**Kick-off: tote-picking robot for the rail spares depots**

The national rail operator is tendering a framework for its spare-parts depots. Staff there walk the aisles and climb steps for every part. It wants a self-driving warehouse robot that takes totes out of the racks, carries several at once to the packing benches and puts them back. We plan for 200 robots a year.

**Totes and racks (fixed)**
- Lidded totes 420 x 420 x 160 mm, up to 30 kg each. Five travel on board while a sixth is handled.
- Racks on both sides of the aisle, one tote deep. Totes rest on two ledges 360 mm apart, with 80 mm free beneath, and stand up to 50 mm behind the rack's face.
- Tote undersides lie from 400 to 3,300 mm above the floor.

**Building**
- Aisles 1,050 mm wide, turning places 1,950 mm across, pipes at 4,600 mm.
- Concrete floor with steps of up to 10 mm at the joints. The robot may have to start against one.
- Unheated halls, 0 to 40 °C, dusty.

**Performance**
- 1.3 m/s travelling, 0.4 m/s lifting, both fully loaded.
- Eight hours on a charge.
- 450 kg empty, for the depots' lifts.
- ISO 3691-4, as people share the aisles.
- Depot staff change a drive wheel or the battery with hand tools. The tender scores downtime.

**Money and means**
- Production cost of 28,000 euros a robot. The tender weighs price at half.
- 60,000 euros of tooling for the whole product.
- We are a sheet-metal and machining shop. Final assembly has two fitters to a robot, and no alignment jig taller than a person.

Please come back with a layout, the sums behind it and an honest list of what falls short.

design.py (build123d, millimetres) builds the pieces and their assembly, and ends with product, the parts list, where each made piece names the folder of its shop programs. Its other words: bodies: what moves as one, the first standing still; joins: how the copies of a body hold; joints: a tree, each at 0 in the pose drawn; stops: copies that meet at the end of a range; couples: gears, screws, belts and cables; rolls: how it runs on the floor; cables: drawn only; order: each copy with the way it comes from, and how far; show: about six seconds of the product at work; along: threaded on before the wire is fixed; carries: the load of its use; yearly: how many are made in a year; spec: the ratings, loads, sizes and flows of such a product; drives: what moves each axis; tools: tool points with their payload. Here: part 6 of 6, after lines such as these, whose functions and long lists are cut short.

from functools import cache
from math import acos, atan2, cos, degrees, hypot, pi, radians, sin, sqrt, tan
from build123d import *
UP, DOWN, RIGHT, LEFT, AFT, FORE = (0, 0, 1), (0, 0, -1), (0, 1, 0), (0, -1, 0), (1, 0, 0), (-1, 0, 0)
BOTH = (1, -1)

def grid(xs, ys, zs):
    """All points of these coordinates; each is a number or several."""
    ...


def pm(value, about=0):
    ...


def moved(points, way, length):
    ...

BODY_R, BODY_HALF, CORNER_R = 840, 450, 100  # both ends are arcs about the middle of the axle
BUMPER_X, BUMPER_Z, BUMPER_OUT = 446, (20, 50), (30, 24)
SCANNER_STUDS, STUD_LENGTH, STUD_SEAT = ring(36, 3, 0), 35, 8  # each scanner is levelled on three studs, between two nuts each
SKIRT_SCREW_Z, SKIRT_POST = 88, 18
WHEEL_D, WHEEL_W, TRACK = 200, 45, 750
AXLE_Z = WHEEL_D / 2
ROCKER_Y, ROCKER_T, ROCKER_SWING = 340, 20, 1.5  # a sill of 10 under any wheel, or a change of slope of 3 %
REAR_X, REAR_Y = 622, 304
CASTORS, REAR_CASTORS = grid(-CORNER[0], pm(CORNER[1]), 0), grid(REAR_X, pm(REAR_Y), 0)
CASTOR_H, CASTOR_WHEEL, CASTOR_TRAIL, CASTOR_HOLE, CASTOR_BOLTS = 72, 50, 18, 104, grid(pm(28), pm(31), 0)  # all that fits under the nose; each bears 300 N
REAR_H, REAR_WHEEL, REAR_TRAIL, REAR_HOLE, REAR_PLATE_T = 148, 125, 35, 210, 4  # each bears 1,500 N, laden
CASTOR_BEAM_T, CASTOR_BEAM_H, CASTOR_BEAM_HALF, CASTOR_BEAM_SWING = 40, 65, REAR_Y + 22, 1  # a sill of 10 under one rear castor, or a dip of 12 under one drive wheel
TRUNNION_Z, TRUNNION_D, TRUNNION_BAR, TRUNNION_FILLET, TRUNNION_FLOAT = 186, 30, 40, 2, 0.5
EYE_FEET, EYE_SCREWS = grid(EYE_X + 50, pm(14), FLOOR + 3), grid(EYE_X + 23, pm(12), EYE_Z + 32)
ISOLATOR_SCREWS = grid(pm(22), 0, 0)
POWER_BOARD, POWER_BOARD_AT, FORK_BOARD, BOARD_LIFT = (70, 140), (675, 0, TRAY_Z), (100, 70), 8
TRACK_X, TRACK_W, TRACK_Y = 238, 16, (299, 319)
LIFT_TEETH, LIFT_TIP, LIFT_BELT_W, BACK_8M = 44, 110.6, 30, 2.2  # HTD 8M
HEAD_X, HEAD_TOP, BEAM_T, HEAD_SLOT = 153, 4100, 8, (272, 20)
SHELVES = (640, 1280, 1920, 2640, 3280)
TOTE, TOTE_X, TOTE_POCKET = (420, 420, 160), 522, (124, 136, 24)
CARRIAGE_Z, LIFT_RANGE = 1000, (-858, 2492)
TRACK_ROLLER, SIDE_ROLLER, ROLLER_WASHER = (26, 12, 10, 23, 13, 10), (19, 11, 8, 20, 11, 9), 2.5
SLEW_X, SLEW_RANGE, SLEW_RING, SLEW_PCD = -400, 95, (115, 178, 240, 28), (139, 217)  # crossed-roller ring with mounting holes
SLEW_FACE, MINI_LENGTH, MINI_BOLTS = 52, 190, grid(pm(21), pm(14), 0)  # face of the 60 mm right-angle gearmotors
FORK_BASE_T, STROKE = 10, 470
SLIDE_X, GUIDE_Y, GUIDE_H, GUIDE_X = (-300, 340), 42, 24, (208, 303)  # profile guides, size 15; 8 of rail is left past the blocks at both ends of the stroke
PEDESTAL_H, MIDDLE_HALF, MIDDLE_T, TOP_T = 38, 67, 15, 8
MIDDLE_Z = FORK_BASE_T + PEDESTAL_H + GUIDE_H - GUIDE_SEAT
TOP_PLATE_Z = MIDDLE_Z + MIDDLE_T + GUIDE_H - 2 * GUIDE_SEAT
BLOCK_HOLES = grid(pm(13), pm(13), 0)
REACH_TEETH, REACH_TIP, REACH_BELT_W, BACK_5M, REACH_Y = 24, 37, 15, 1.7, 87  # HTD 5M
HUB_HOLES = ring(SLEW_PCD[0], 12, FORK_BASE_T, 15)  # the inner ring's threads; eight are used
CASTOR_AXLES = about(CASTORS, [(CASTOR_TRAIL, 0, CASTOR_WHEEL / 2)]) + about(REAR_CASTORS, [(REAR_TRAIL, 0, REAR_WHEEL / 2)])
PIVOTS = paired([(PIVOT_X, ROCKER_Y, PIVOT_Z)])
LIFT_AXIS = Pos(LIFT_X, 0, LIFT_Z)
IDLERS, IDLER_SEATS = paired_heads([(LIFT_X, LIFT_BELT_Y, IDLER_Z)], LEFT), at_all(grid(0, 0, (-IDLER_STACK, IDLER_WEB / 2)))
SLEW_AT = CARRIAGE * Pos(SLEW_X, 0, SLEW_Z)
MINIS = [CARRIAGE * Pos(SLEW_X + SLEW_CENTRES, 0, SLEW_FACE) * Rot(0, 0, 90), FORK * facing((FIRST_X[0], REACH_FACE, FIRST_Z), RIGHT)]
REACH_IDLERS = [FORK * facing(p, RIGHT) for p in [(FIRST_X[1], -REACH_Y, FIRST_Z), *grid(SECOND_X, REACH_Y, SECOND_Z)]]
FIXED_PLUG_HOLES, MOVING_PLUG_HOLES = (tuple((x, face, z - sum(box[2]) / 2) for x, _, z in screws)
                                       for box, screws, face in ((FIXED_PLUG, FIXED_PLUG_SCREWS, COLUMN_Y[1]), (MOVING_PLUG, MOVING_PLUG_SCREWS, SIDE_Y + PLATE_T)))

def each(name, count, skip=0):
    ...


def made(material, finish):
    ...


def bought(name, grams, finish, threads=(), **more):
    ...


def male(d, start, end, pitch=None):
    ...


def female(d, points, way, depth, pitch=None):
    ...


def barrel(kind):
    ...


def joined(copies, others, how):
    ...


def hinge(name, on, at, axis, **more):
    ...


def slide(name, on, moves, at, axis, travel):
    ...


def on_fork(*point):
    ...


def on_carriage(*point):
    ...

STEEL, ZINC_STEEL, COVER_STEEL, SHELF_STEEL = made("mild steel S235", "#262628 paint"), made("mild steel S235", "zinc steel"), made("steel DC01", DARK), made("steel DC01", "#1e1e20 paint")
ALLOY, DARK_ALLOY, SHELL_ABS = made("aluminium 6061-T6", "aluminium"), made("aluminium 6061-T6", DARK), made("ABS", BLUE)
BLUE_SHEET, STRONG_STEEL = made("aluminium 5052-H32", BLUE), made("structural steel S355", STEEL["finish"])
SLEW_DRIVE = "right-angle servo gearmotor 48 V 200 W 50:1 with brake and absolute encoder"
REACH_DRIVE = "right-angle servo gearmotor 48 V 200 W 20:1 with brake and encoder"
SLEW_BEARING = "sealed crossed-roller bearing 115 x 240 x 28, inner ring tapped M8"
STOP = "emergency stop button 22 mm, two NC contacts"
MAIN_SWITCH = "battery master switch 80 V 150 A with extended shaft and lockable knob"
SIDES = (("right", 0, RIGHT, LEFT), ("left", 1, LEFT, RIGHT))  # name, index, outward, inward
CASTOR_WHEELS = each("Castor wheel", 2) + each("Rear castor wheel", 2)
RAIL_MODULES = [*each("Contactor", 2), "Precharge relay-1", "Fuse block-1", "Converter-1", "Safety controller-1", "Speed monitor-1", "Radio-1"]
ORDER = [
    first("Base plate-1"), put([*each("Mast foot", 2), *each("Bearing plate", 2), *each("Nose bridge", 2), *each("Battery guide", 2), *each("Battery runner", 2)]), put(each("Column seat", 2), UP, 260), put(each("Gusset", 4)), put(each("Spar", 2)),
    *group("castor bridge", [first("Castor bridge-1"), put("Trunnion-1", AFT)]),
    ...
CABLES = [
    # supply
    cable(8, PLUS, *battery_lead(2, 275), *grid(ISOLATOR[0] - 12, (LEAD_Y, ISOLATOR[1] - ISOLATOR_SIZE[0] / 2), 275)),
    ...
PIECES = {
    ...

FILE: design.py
    "Fixed chain connector": bought("panel connector block for three chain cables, 48 V 20 A, with brass thread inserts", 60, "black plastic", female(4, FIXED_PLUG_HOLES, LEFT, 8)),
    "Fixed connector screw": {"bought": "ISO7380 M4x8"},
    "Column grommet": bought("cable grommet for a 14 hole in a 5 wall", 2, "black rubber", material="rubber EPDM"),
    "Antenna arm": STEEL,
    "Arm screw": {"bought": "ISO4762 M5x8"},
    "Arm plug": bought("ribbed tube plug 40 x 25", 6, "black plastic", material="LDPE"),
    "Antenna": bought("dual-band WLAN antenna with M10 x 1 stud", 60, "black plastic", male(10, 0, -8, 1)),
    # shelves
    "Right shelf arm": SHELF_STEEL,
    "Left shelf arm": SHELF_STEEL,
    "Shelf back": SHELF_STEEL,
    "Tote guide": SHELF_STEEL,
    "Shelf screw": {"bought": "ISO7380 M6x12"},
    "Shelf sensor": barrel("diffuse photoelectric sensor"),
    "Tote": {**bought("lidded parts tote 420 x 420 x 160", 2200, "#77787a plastic", material="PP"), "prop": True},
    # electrics in the chassis
    "Battery": bought("lithium-ion battery pack 50.4 V 52 Ah with BMS protection, thermistor, 100 A fuse, power plug and handle", 30000, "dark grey paint"),
    "Battery screw": {"bought": "ISO4762 M8x16"},
    "Charging contacts": bought("two-pole charging contact block 60 V 60 A", 500, "copper"),
    "Contact screw": {"bought": "ISO4762 M6x16"},
    "Brake resistor": bought("aluminium-clad braking resistor 5 ohm 200 W", 400, "aluminium"),
    "Resistor screw": {"bought": "ISO4762 M5x12"},
    "Camera bracket": STEEL,
    "Camera bracket screw": {"bought": "ISO4762 M5x12"},
    "Floor camera": bought("floor-code camera with ring light 24 V 5 W", 200, "black paint", female(4, moved(EYE_SCREWS, FORE, 3), FORE, 8)),
    "Floor camera screw": {"bought": "ISO4762 M4x8"},
    "Electronics tray": made("aluminium 5052-H32", "aluminium"),
    "Tray screw": {"bought": "ISO4762 M6x12"},
    "Hatch post": ALLOY,
    "Hatch post screw": {"bought": "ISO4762 M5x12"},
    "Servo driver": bought("servo driver 48 V 30 A, 80 A peak, CANopen, 24 V logic and brake supply, two-channel safe torque off, brake output and release input", 650, "dark grey paint"),
    "Controller": bought("robot controller 24 V 30 W with inertial unit, CAN and Ethernet", 1300, "aluminium"),
    "Device screw": {"bought": "ISO4762 M4x8"},
    "Mounting rail": bought("top-hat rail EN 60715 35 x 7.5, 430 long", 140, "zinc steel"),
    "Mounting rail screw": {"bought": "ISO7380 M4x5"},
    "Isolator": bought(MAIN_SWITCH, 400, "light grey plastic", female(4, ISOLATOR_SCREWS, UP, 9)),
    "Isolator knob": bought(MAIN_SWITCH, 30, "#d01818 plastic"),
    "Isolator screw": {"bought": "ISO4762 M4x10"},
    "Precharge relay": bought("precharge relay 80 V, coil 24 V, with 22 ohm resistor", 120, "light grey plastic"),
    "Contactor": bought("DC contactor 100 A, coil 24 V, mirror contact", 450, "dark grey plastic"),
    "Fuse block": bought("fuse block 80 V with return bar: 2 x 30 A, 40 A and 15 A switched, 10 A permanent", 260, "black plastic"),
    "Converter": bought("DC/DC converter 48 V to 24 V 240 W", 800, "aluminium"),
    "Safety controller": bought("two-channel safety controller 24 V 4 W", 350, "#e8c21a plastic"),
    "Speed monitor": bought("safe speed and direction monitor for two encoders, 24 V 3 W", 150, "#e8c21a plastic"),
    "Radio": bought("industrial WLAN client 24 V 6 W", 350, "dark grey plastic"),
    "Power board": made("FR4", "green plastic"),
    "Standoff": bought("male-female hexagon standoff M3 x 8", 2, "brass", male(3, 0, -5) + female(3, [(0, 0, BOARD_LIFT)], DOWN, 6)),
    "Board screw": {"bought": "ISO7380 M3x6"},
    "Scanner": bought("safety laser scanner 270 degrees 24 V 4 W", 250, "#23304d plastic", female(5, SCANNER_STUDS, UP, STUD_SEAT)),
    "Scanner stud": {"bought": "ROD M5x35"},
    "Scanner nut": {"bought": "ISO4032 M5"},
    "Stop button": bought(STOP, 50, "#e8c21a plastic", male(22, 0, -14, 1.5)),
    "Stop mushroom": bought(STOP, 15, "#d01818 plastic"),
    "Push button": bought("lit push button 22 mm 24 V", 40, "stainless steel", male(22, 0, -14, 1.5)),
    "Panel nut": bought("panel nut M22 x 1.5", 6, "black plastic", female(22, [(0, 0, 0)], UP, 5, 1.5)),
    "Light strip": bought("self-adhesive LED strip 24 V 3 W", 15, "white plastic"),
    "Edge rail": ZINC_STEEL,
    "Edge rail screw": {"bought": "ISO10642 M5x16"},
    "Safety edge": bought("clip-on safety switching edge 30 x 40, two-channel", 900, "black rubber", material="rubber EPDM"),
    # shells and covers
    "Front shell": SHELL_ABS,
    "Right side shell": SHELL_ABS,
    "Left side shell": SHELL_ABS,
    "Right cheek liner": SHELL_ABS,
    "Left cheek liner": SHELL_ABS,
    "Right liner stay": STEEL,
    "Left liner stay": STEEL,
    "Stay screw": {"bought": "ISO4762 M5x12"},
    "Liner screw": {"bought": "ISO7380 M4x6"},
    "Rear shell": SHELL_ABS,
    "Rear skirt": SHELL_ABS,
    "Slot floor": BLUE_SHEET,
    "Slot wall": BLUE_SHEET,
    "Slot roof": BLUE_SHEET,
    "Roof grommet": bought("cable grommet for a 12 hole in a 4 wall", 2, "black rubber", material="rubber EPDM"),
    "Slot screw": {"bought": "ISO7380 M5x12"},
    "Nose screw": {"bought": "ISO7380 M5x12", "finish": "zinc steel"},
    "Ledge post": ALLOY,
    "Ledge post screw": {"bought": "ISO4762 M5x20"},
    "Ledge screw": {"bought": "ISO7380 M5x12", "finish": "zinc steel"},
    "Side screw": {"bought": "ISO7380 M5x12", "finish": "zinc steel"},
    "Skirt standoff": bought("male-female hexagon standoff M5 x 18", 7, "zinc steel", male(5, 0, -8) + female(5, [(0, 0, SKIRT_POST)], DOWN, 11)),
    "Skirt screw": {"bought": "ISO7380 M5x12", "finish": "zinc steel"},
    "Shoulder screw": {"bought": "ISO7380 M5x12", "finish": "zinc steel"},
    "Deck": COVER_STEEL,
    "Deck screw": {"bought": "ISO7380 M5x16"},
    "Sloped cover": COVER_STEEL,
    "Camera hood": COVER_STEEL,
    "Clinch nut": {"bought": "CLINCH M5"},
    "Rear panel": COVER_STEEL,
    "Panel screw": {"bought": "ISO7380 M5x16"},
    "Panel front screw": {"bought": "ISO7380 M5x6"},
    "Button plate": COVER_STEEL,
    # carriage
    "Right side plate": DARK_ALLOY,
    "Left side plate": DARK_ALLOY,
    "Right carriage arm": DARK_ALLOY,
    "Left carriage arm": DARK_ALLOY,
    "Arm bolt": {"bought": "ISO4762 M8x20", "finish": "zinc steel"},
    "Arm dowel": {"bought": "ISO2338 6x24"},
    "Platform": DARK_ALLOY,
    "Platform bolt": {"bought": "ISO4762 M8x30", "finish": "zinc steel"},
    "Carriage apron": COVER_STEEL,
    "Apron screw": {"bought": "ISO7380 M5x12"},
    "Track roller": bought("sealed cam follower KRE 26 PP with eccentric collar, stud M10 x 1", 65, "steel", male(10, -TRACK_ROLLER[5] - 1, -TRACK_ROLLER[3], 1)),
    "Track roller washer": {"bought": "ISO7089 M12"},
    "Track roller nut": bought("thin nut M10 x 1", 6, "zinc steel", female(10, [(0, 0, 0)], UP, 5, 1)),
    "Side roller": bought("sealed cam follower KRE 19 X PP with cylindrical steel ring and eccentric collar, stud M8", 30, "steel", male(8, -SIDE_ROLLER[5] - 1, -SIDE_ROLLER[3])),
    "Side roller washer": {"bought": "ISO7089 M8"},
    "Side roller nut": {"bought": "ISO4032 M8"},
    "Guide shoe": made("acetal (POM)", "#2b2b2d plastic"),
    "Shoe screw with thread lock": {"bought": "ISO4762 M5x25"},
    "Belt lug": DARK_ALLOY,
    "Lug bolt": {"bought": "ISO4762 M8x20"},
    "Lift clamp": ALLOY,
    "Lift clamp screw": {"bought": "ISO4762 M5x30"},
    "Moving chain end": bought("moving end bracket of energy chain 7 x 15 R38, with strain relief", 10, "black plastic", material="PA6-GF30"),
    "Left moving chain end": bought("moving end bracket of energy chain 7 x 15 R38, other hand, with strain relief", 10, "black plastic", material="PA6-GF30"),
    "Chain lug screw": {"bought": "ISO7380 M4x12"},
    "Moving chain connector": bought("angled connector block for three chain cables, 48 V 20 A, with brass thread inserts", 60, "black plastic", female(4, MOVING_PLUG_HOLES, RIGHT, 8)),
    "Moving connector screw": {"bought": "ISO7380 M4x20"},
    "Overhang sensor": barrel("diffuse photoelectric sensor"),
    "Cable pan": made("aluminium 5052-H32", "aluminium"),
    "Cable clip": bought("cable clip for a bundle of 17", 3, "black plastic", material="PA66"),
    "Pan screw": {"bought": "ISO7380 M4x10"},
    "Slewing outer ring": bought(SLEW_BEARING, 4100, "steel"),
    "Slewing inner ring": bought(SLEW_BEARING, 2700, "steel", female(8, [(x, y, SLEW_RING[3]) for x, y, _ in HUB_HOLES], DOWN, SLEW_RING[3])),
    "Ring screw": {"bought": "ISO4762 M8x30"},
    "Slew pulley": ALLOY,
    "Motor saddle": ZINC_STEEL,
    "Saddle screw": {"bought": "ISO4762 M6x16"},
    "Slew gearmotor": bought(SLEW_DRIVE, 2300, "black paint", female(5, MINI_BOLTS, DOWN, 10)),
    "Slew output": bought(SLEW_DRIVE, 95, "steel"),
    "Slew pinion": bought("toothed pulley 24-8M-20, flanged, keyed bore 14", 180, "aluminium", female(4, [(-7, 0, 11)], FORE, 6.5)),
    "Slew belt": bought("toothed belt HTD 920-8M-20", 110, "black rubber", material="rubber CR"),
    "Face screw": {"bought": "ISO7380 M5x12"},
    "Pinion set screw": {"bought": "ISO4026 M4x6"},
    "Stop post": made("free-cutting steel 11SMnPb30", "zinc steel"),
    "Stop screw": {"bought": "ISO7380 M8x25"},
    "Stop pad": bought("polyurethane buffer sleeve 28 x 19.4 x 30", 11, "#d9a514 plastic", material="TPU"),
    "Slew home sensor": barrel("inductive proximity sensor"),
    "Sensor nut": bought("sensor lock nut M12 x 1", 4, "stainless steel", female(12, [(0, 0, 0)], UP, 4, 1)),
    "Small driver": bought("servo driver 48 V 7 A, 20 A peak, CANopen, 24 V logic and brake supply, two-channel safe torque off, brake output", 250, "dark grey paint"),
    "Small driver screw": {"bought": "ISO4762 M4x10"},
    # fork
    "Fork base": ALLOY,
    "Hub screw": {"bought": "ISO4762 M8x70"},
    "Right pedestal": ALLOY,
    "Left pedestal": ALLOY,
    "Pedestal dowel": {"bought": "ISO2338 8x20"},
    "Pedestal bolt": {"bought": "ISO4762 M8x100"},
    "Guide rail": bought("profile guide rail size 15, 640 long", 800, "steel"),
    "Guide block": bought("profile guide block size 15 with wipers", 150, "steel", female(4, moved(BLOCK_HOLES, UP, GUIDE_H), DOWN, 7)),
    "Pedestal screw": {"bought": "ISO4762 M4x50"},
    "Block screw": {"bought": "ISO4762 M4x16"},
    "Slide rail screw": {"bought": "ISO4762 M4x16"},
    "Plate rail screw": {"bought": "ISO4762 M4x14"},
    "Middle slide": DARK_ALLOY,
    "Top plate": made("aluminium 6061-T6", "#262628 paint"),
    "Finger": made("structural steel S355", "#262628 paint"),
    "Finger screw": {"bought": "ISO7380 M4x12"},
    "Grip pad": made("rubber NBR", "black rubber"),
    "Home target": ZINC_STEEL,
    "Home target screw": {"bought": "ISO10642 M4x8"},
    "Plate stop": ALLOY,
    "End stop": ZINC_STEEL,
    "End stop screw": {"bought": "ISO7380 M5x16"},
    "Plate buffer": bought("rubber buffer 15 x 10 with M4 stud", 6, "black rubber", male(4, 0, -10)),
    "Plate stop screw": {"bought": "ISO4762 M5x25"},
    "Plate dog screw": {"bought": "ISO10642 M5x20"},
    "Slide dog": made("mild steel S235", "zinc steel"),
    "Dog screw": {"bought": "ISO4762 M6x20"},
    "Angle": made("structural steel S355", "zinc steel"),
    "Angle screw": {"bought": "ISO4762 M5x12"},
    "Reach bracket": ZINC_STEEL,
    "Reach bracket screw": {"bought": "ISO4762 M6x12"},
    "Reach gearmotor": bought(REACH_DRIVE, 2200, "black paint", female(5, MINI_BOLTS, DOWN, 10)),
    "Reach output": bought(REACH_DRIVE, 95, "steel"),
    "Reach pulley": bought("toothed pulley 24-5M-15, flanged, keyed bore 14", 60, "aluminium", female(4, [(-7, 0, 11)], FORE, 6.5)),
    "Idler clevis": ALLOY,
    "Clevis washer": {"bought": "ISO7089 M5"},
    "Clevis screw": {"bought": "ISO4762 M5x25"},
    "Idler pin": bought("shoulder screw ISO 7379 8 x 30, M6", 20, "steel", male(6, 0, -11)),
    "Idler carrier": ZINC_STEEL,
    "Carrier screw": {"bought": "ISO4762 M6x20"},
    "Carrier pin": bought("shoulder screw ISO 7379 8 x 20, M6", 16, "steel", male(6, 0, -11)),
    "Reach idler": bought("toothed idler 24-5M-15 with sealed ball bearings, bore 8", 60, "aluminium"),
    "First belt": bought("toothed belt HTD 1280-5M-15", 75, "black rubber", material="TPU"),
    "Second belt": bought("toothed belt HTD 1320-5M-15", 80, "black rubber", material="TPU"),
    "Slide clamp": ALLOY,
    "Slide shim": ALLOY,
    "Plate shim": ALLOY,
    "Slide clamp screw": {"bought": "ISO4762 M4x30"},
    "Plate clamp screw": {"bought": "ISO10642 M4x16"},
    "Coupling screw": bought("shoulder screw DIN 923 M5 x 6", 5, "steel", male(5, 0, -7)),
    "Belt anchor": ALLOY,
    "Anchor screw": {"bought": "ISO4762 M4x16"},
    "Anchor clamp": ALLOY,
    "Anchor clamp screw": {"bought": "ISO4762 M4x16"},
    "Fork camera": bought("code-reading depth camera 24 V 4 W, Ethernet", 120, "black paint", female(4, grid(pm(12), 0, 0), UP, 8)),
    "Fork camera screw": {"bought": "ISO4762 M4x12"},
    "Reach home sensor": bought("inductive block sensor 24 V, PNP", 40, "#d9a514 plastic"),
    "Reach home screw": {"bought": "ISO4762 M4x25"},
    "Fork board": made("FR4", "green plastic"),
    "Housing post": ALLOY,
    "Housing post screw": {"bought": "ISO4762 M5x20"},
    "Fork housing": SHELL_ABS,
    "Tote sensor": barrel("flush diffuse photoelectric sensor"),
    "Fork home switch": barrel("flush all-metal inductive safety switch, two-channel, range 4 mm on steel,"),
    "Housing screw": {"bought": "ISO7380 M5x12"},
}

product = {
    "name": "Fork-lifting tote-picking robot",
    "yearly": 200,
    "pieces": {name: piece if "bought" in piece else {"folder": name.lower().replace(" ", "_"), **piece} for name, piece in PIECES.items()},
    # A belt runs round, but stands with the body that carries its pulleys; the lift belts are drawn closed, though their ends meet in the clamps
    # Cam followers turn on their studs and buttons press in, but each is drawn rigid
    "bodies": {
        "chassis": [],

        **{f"{side} rocker": [f"{part}-{k + 1}" for part in ("Rocker", "Rocker pin", "Wheel gearmotor", "Castor seat", "Castor plate")]
           + [f"Buffer-{k + 9}", *each("Gearmotor screw", 6, 6 * k), *each("Seat screw", 2, 2 * k), *each("Castor screw", 4, 4 * k)] for side, k, _, _ in SIDES},
        **{f"{side} wheel": [f"{part}-{k + 1}" for part in ("Wheel flange", "Wheel hub", "Tyre")] + each("Wheel screw", 6, 6 * k) for side, k, _, _ in SIDES},
        "castor beam": ["Castor beam-1", *each("Trunnion bush", 2), *each("Rear castor plate", 2), *each("Rear castor screw", 2)],
        **{f"castor swivel {k + 1}": [copy] for k, copy in enumerate(each("Castor fork", 2) + each("Rear castor fork", 2))},
        **{f"castor wheel {k + 1}": [copy] for k, copy in enumerate(CASTOR_WHEELS)},
        "lift shaft": ["Lift shaft-1", "Lift output-1", "Gearbox key-1", *each("Pulley key", 2), *each("Bearing insert", 2), *each("Insert set screw", 2), *each("Lift pulley", 2), *each("Pulley set screw", 2)],
        **{f"{side} idler": [f"Lift idler-{k + 1}", *each("Idler bearing outer", 2, 2 * k)] for side, k, _, _ in SIDES},
        "carriage": ["Platform-1", "Right side plate-1", "Left side plate-1", "Right carriage arm-1", "Left carriage arm-1", *each("Arm bolt", 12), *each("Arm dowel", 4), *each("Platform bolt", 8), "Carriage apron-1", *each("Apron screw", 2),
                     *each("Track roller", 8), *each("Track roller washer", 8), *each("Track roller nut", 8), *each("Side roller", 4), *each("Side roller washer", 4), *each("Side roller nut", 4),
                     *each("Guide shoe", 2), *each("Shoe screw with thread lock", 4),
                     *each("Belt lug", 2), *each("Lug bolt", 6), *each("Lift clamp", 2), *each("Lift clamp screw", 16), "Moving chain end-1", "Left moving chain end-1", *each("Chain lug screw", 4), *each("Overhang sensor", 2),
                     *each("Moving chain connector", 2), *each("Moving connector screw", 4),
                     "Cable pan-1", "Cable clip-1", *each("Pan screw", 5), "Slewing outer ring-1", *each("Ring screw", 12), "Motor saddle-1", *each("Saddle screw", 4), "Slew gearmotor-1", *each("Face screw", 4), "Slew belt-1",
                     *each("Stop post", 2), *each("Stop screw", 2), *each("Stop pad", 2), "Slew home sensor-1", *each("Sensor nut", 3), "Small driver-1", *each("Small driver screw", 2)],
        "slew pinion": ["Slew output-1", "Slew pinion-1", "Pinion set screw-1"],
        "fork": ["Fork base-1", "Slewing inner ring-1", "Slew pulley-1", *each("Hub screw", 4), "Stop post-3", "Stop screw-3", "Right pedestal-1", "Left pedestal-1", *each("Pedestal dowel", 4), *each("Pedestal bolt", 4),
                 *each("Guide block", 4), *each("Pedestal screw", 16), *each("Angle", 2), *each("Angle screw", 4), *each("Buffer", 2, 4), "Reach bracket-1", *each("Reach bracket screw", 2), "Reach gearmotor-1", *each("Face screw", 4, 4),
                 "Idler clevis-1", *each("Clevis washer", 4), *each("Clevis screw", 4), "Idler pin-1", "First belt-1",
                 "Belt anchor-1", *each("Anchor screw", 2), "Anchor clamp-1", *each("Anchor clamp screw", 4), "Fork camera-1", *each("Fork camera screw", 2), "Reach home sensor-1", *each("Reach home screw", 2),
                 "Small driver-2", *each("Small driver screw", 2, 2), "Fork board-1", *each("Standoff", 4, 4), *each("Board screw", 4, 4),
                 *each("Housing post", 4), *each("Housing post screw", 4), "Fork housing-1", *each("Housing screw", 4), "Tote sensor-1", "Sensor nut-4", "Fork home switch-1", "Sensor nut-11"],
        "reach pulley": ["Reach output-1", "Reach pulley-1", "Pinion set screw-2"],
        **{f"reach idler {k}": [f"Reach idler-{k}"] for k in range(1, 4)},
        "middle slide": ["Middle slide-1", *each("Guide rail", 2), *each("Slide rail screw", 22), *each("Guide block", 4, 4), *each("Block screw", 16), "Slide dog-1", *each("Dog screw", 2),
                         "Plate stop-1", *each("Plate stop screw", 2), "End stop-1", *each("End stop screw", 2), *each("Plate buffer", 2),
                         *each("Idler carrier", 2), *each("Carrier screw", 4), *each("Carrier pin", 2), "Second belt-1", "Slide clamp-1", "Slide shim-1", *each("Slide clamp screw", 4)],
        "top plate": ["Top plate-1", *each("Guide rail", 2, 2), *each("Plate rail screw", 22), *each("Finger", 2), *each("Finger screw", 4), *each("Grip pad", 4), "Plate stop-2", *each("Plate dog screw", 2), "Home target-1", "Home target screw-1",
                      "Slide clamp-2", "Plate shim-1", *each("Plate clamp screw", 4), *each("Coupling screw", 2)],
    },
    "joins": [
        # Screws, studs and set screws of frame, running gear, mast, carriage and fork are set with medium threadlocker, dowels with retaining compound; these are not listed
        # MIG fillets on frame and tie; spot welds on the shelves and ducts; TIG stitches on the hood and the slot's lining
        *joined([*each("Spar", 2), *each("Mast foot", 2), *each("Gusset", 4), *each("Bearing plate", 2), *each("Nose bridge", 2), *each("Battery guide", 2), *each("Battery runner", 2)], "Base plate-1", "weld"),
        *joined([*each("Bearing plate", 2), "Trunnion-1"], "Castor bridge-1", "weld"), *joined(each("Trunnion bush", 2), "Castor beam-1", "press"),
        *joined(each("Cable duct", 3), "Right guard-1", "weld"), *joined(each("Cable duct", 3, 3), "Left guard-1", "weld"), *joined(["Slot floor-1", "Slot roof-1"], "Slot wall-1", "weld"),
        *joined(each("Gusset", 4), ["Mast foot-1"] * 2 + ["Mast foot-2"] * 2, "weld"), *joined(each("Column seat", 2), each("Mast foot", 2), "weld"), *joined(each("Column seat", 2), each("Bearing plate", 2), "weld"),
        *joined(each("Tie plate", 2), "Tie tube-1", "weld"), *joined(each("Right shelf arm", 5), each("Shelf back", 5), "weld"), *joined(each("Left shelf arm", 5), each("Shelf back", 5), "weld"), ["Camera hood-1", "Sloped cover-1", "weld"],
        *joined(each("Tote guide", 10), [f"{side} shelf arm-{k + 1}" for k in range(len(SHELVES)) for side in ("Right", "Left")], "weld"),
        *joined(each("Rocker pin", 2), each("Rocker", 2), "press"), *joined(each("Rocker bush", 4), each("Pivot block", 4), "press"), *joined(each("Clinch nut", 2), "Sloped cover-1", "press"),
        *joined(each("Foot dowel", 4), ["Mast foot-1"] * 2 + ["Mast foot-2"] * 2, "press"), *joined(each("Arm plug", 2), "Antenna arm-1", "press"), *joined(each("Stop pad", 2), each("Stop post", 2), "press"),
        *joined(each("Arm dowel", 4), ["Right side plate-1"] * 2 + ["Left side plate-1"] * 2, "press"), *joined(each("Pedestal dowel", 4), "Fork base-1", "press"),
        *joined(each("Idler bearing outer", 4), ["Lift idler-1"] * 2 + ["Lift idler-2"] * 2, "press"),
        *joined(RAIL_MODULES, "Mounting rail-1", "snap"), *joined(each("Grip pad", 4), "Top plate-1", "glue"),
        *joined(each("Light strip", 2), "Front shell-1", "glue"), *joined(each("Safety edge", 2), each("Edge rail", 2), "snap"),
        *joined(each("Tote", 5), each("Right shelf arm", 5), "rests"), *joined(each("Tote", 5), each("Left shelf arm", 5), "rests"),
    ],
    "joints": [
        *[hinge(f"{side} rocker", "chassis", PIVOTS[k], RIGHT, range=pm(-ROCKER_SWING), holds_by="load") for side, k, _, _ in SIDES],
        *[hinge(f"{side} wheel", f"{side} rocker", (0, out[1] * TRACK / 2, AXLE_Z), RIGHT) for side, _, out, _ in SIDES],
        *[hinge(f"castor swivel {k + 1}", f"{side} rocker", (*CASTORS[k][:2], CASTOR_H - 10), UP) for side, k, _, _ in SIDES],
        hinge("castor beam", "chassis", (REAR_X, 0, TRUNNION_Z), AFT, range=pm(-CASTOR_BEAM_SWING), holds_by="load"),
        *[hinge(f"castor swivel {k + 3}", "castor beam", (x, y, REAR_H - 14), UP) for k, (x, y, _) in enumerate(REAR_CASTORS)],
        *[hinge(f"castor wheel {k + 1}", f"castor swivel {k + 1}", at, RIGHT) for k, at in enumerate(CASTOR_AXLES)],
        # the controller lets the fork reach only at a shelf's or rack's height, and slew or lift by more than 60 only when it is drawn in
        slide("lift", "chassis", "carriage", on_carriage(TRACK_X, 0, 240), UP, LIFT_RANGE),
        hinge("lift shaft", "chassis", LIFT_AXIS.position, RIGHT),
        *[hinge(f"{side} idler", "chassis", IDLERS[k].position, RIGHT) for side, k, _, _ in SIDES],
        {**hinge("slew", "carriage", SLEW_AT.position, UP, range=pm(-SLEW_RANGE)), "moves": "fork"},
        hinge("slew pinion", "carriage", MINIS[0].position, UP),
        slide("reach", "fork", "middle slide", on_fork(sum(GUIDE_X) / 2, 0, MIDDLE_Z), AFT, (0, STROKE)),
        slide("plate", "middle slide", "top plate", on_fork(sum(GUIDE_X) / 2, 0, TOP_PLATE_Z), AFT, (0, STROKE)),
        hinge("reach pulley", "fork", MINIS[1].position, RIGHT),
        *[hinge(f"reach idler {k + 1}", on, REACH_IDLERS[k].position, RIGHT) for k, on in enumerate(("fork", "middle slide", "middle slide"))],
    ],
    "stops": [
        {"joint": "lift", "at": LIFT_RANGE[0], "between": ["Right side plate-1", "Buffer-1"]}, {"joint": "lift", "at": LIFT_RANGE[1], "between": ["Right side plate-1", "Buffer-3"]},
        {"joint": "reach", "at": 0, "between": ["Slide dog-1", "Buffer-5"]}, {"joint": "reach", "at": STROKE, "between": ["Slide dog-1", "Buffer-6"]},
        {"joint": "plate", "at": 0, "between": ["Plate stop-2", "Plate buffer-1"]}, {"joint": "plate", "at": STROKE, "between": ["Plate stop-2", "Plate buffer-2"]},
        *[{"joint": f"{side} rocker", "at": ROCKER_SWING, "between": [f"Buffer-{k + 9}", f"Nose bridge-{k + 1}"]} for side, k, _, _ in SIDES],
        *[{"joint": f"{side} rocker", "at": -ROCKER_SWING, "between": [f"Castor seat-{k + 1}", f"Buffer-{k + 7}"]} for side, k, _, _ in SIDES],
        *[{"joint": "castor beam", "at": side * CASTOR_BEAM_SWING, "between": ["Castor beam-1", f"Bearing plate-{k + 1}"]} for k, side in enumerate(BOTH)],
    ],
    "couples": [
        {"follows": "lift shaft", "drive": "lift", "ratio": 360 / (8 * LIFT_TEETH), "between": ["Lift pulley-1", "Lift clamp-1"], "belt": "Lift belt-1"},
        *[{"follows": f"{side} idler", "drive": "lift shaft", "between": [f"Lift idler-{k + 1}", f"Lift pulley-{k + 1}"], "belt": f"Lift belt-{k + 1}"} for side, k, _, _ in SIDES],
        {"follows": "slew pinion", "drive": "slew", "between": ["Slew pinion-1", "Slew pulley-1"], "belt": "Slew belt-1"},
        {"follows": "reach pulley", "drive": "reach", "ratio": 360 / (5 * REACH_TEETH), "between": ["Reach pulley-1", "Slide clamp-1"], "belt": "First belt-1"},
        {"follows": "reach idler 1", "drive": "reach pulley", "between": ["Reach idler-1", "Reach pulley-1"], "belt": "First belt-1"},
        {"follows": "reach idler 2", "drive": "reach", "ratio": 360 / (5 * REACH_TEETH), "between": ["Reach idler-2", "Anchor clamp-1"], "belt": "Second belt-1"},
        {"follows": "reach idler 3", "drive": "reach idler 2", "between": ["Reach idler-3", "Reach idler-2"], "belt": "Second belt-1"},
        {"follows": "plate", "drive": "reach idler 2", "ratio": 5 * REACH_TEETH / 360, "between": ["Slide clamp-2", "Reach idler-2"], "belt": "Second belt-1"},
    ],
    "drives": [
        *[{"joint": f"{side} wheel", "by": [f"Wheel gearmotor-{k + 1}", f"Wheel flange-{k + 1}"], "rated": 43, "peak": 120, "speed": 860, "brake": True} for side, k, _, _ in SIDES],
        {"joint": "lift", "by": ["Lift gearmotor-1", "Lift output-1"], "rated": 1530, "peak": 3800, "speed": 500, "brake": True},
        {"joint": "slew", "by": ["Slew gearmotor-1", "Slew output-1"], "rated": 100, "peak": 120, "speed": 90, "brake": True},  # here and below, the driver limits the peak to what the belt's teeth bear
        {"joint": "reach", "by": ["Reach gearmotor-1", "Reach output-1"], "rated": 580, "peak": 660, "speed": 300, "brake": True},
    ],
    "tools": [{"on": "Top plate-1", "at": on_fork(TOTE_X - 2 * STROKE - SLEW_X, 0, TOP_PLATE_Z + TOP_T), "payload_kg": 30}],
    "rolls": {"along": FORE, "wheels": [["right wheel", "Tyre-1"], ["left wheel", "Tyre-2"], *[[f"castor wheel {k + 1}", copy] for k, copy in enumerate(CASTOR_WHEELS)]]},
    "carries": [{"on": [f"Tote-{k + 1}"], "newtons": 300} for k in range(len(SHELVES))] + [{"on": ["Top plate-1"], "newtons": 300}],
    "cables": CABLES,
    "order": ORDER,
    "show": [
        {"move": {"roll": 500, "lift": 1300}, "seconds": 1.2}, {"move": {"slew": 90}, "seconds": 0.6}, {"move": {"reach": STROKE}, "seconds": 0.7}, {"move": {"lift": 1340}, "seconds": 0.3},
        {"move": {"reach": 0}, "seconds": 0.7}, {"move": {"slew": 0, "lift": 680}, "seconds": 1}, {"move": {"reach": STROKE}, "seconds": 0.7}, {"move": {"lift": 707}, "seconds": 0.3},
        {"move": {"lift": 680}, "seconds": 0.3}, {"move": {"reach": 0}, "seconds": 0.6}, {"move": {"lift": 0, "roll": 0}, "seconds": 0.8},
    ],
    "spec": {"grams": 450000, "size": [2 * (BODY_R + BUMPER_OUT[0]), 2 * (BODY_HALF + BUMPER_OUT[1]), HEAD_TOP], "volts": 50.4, "run_hours": 8},
}
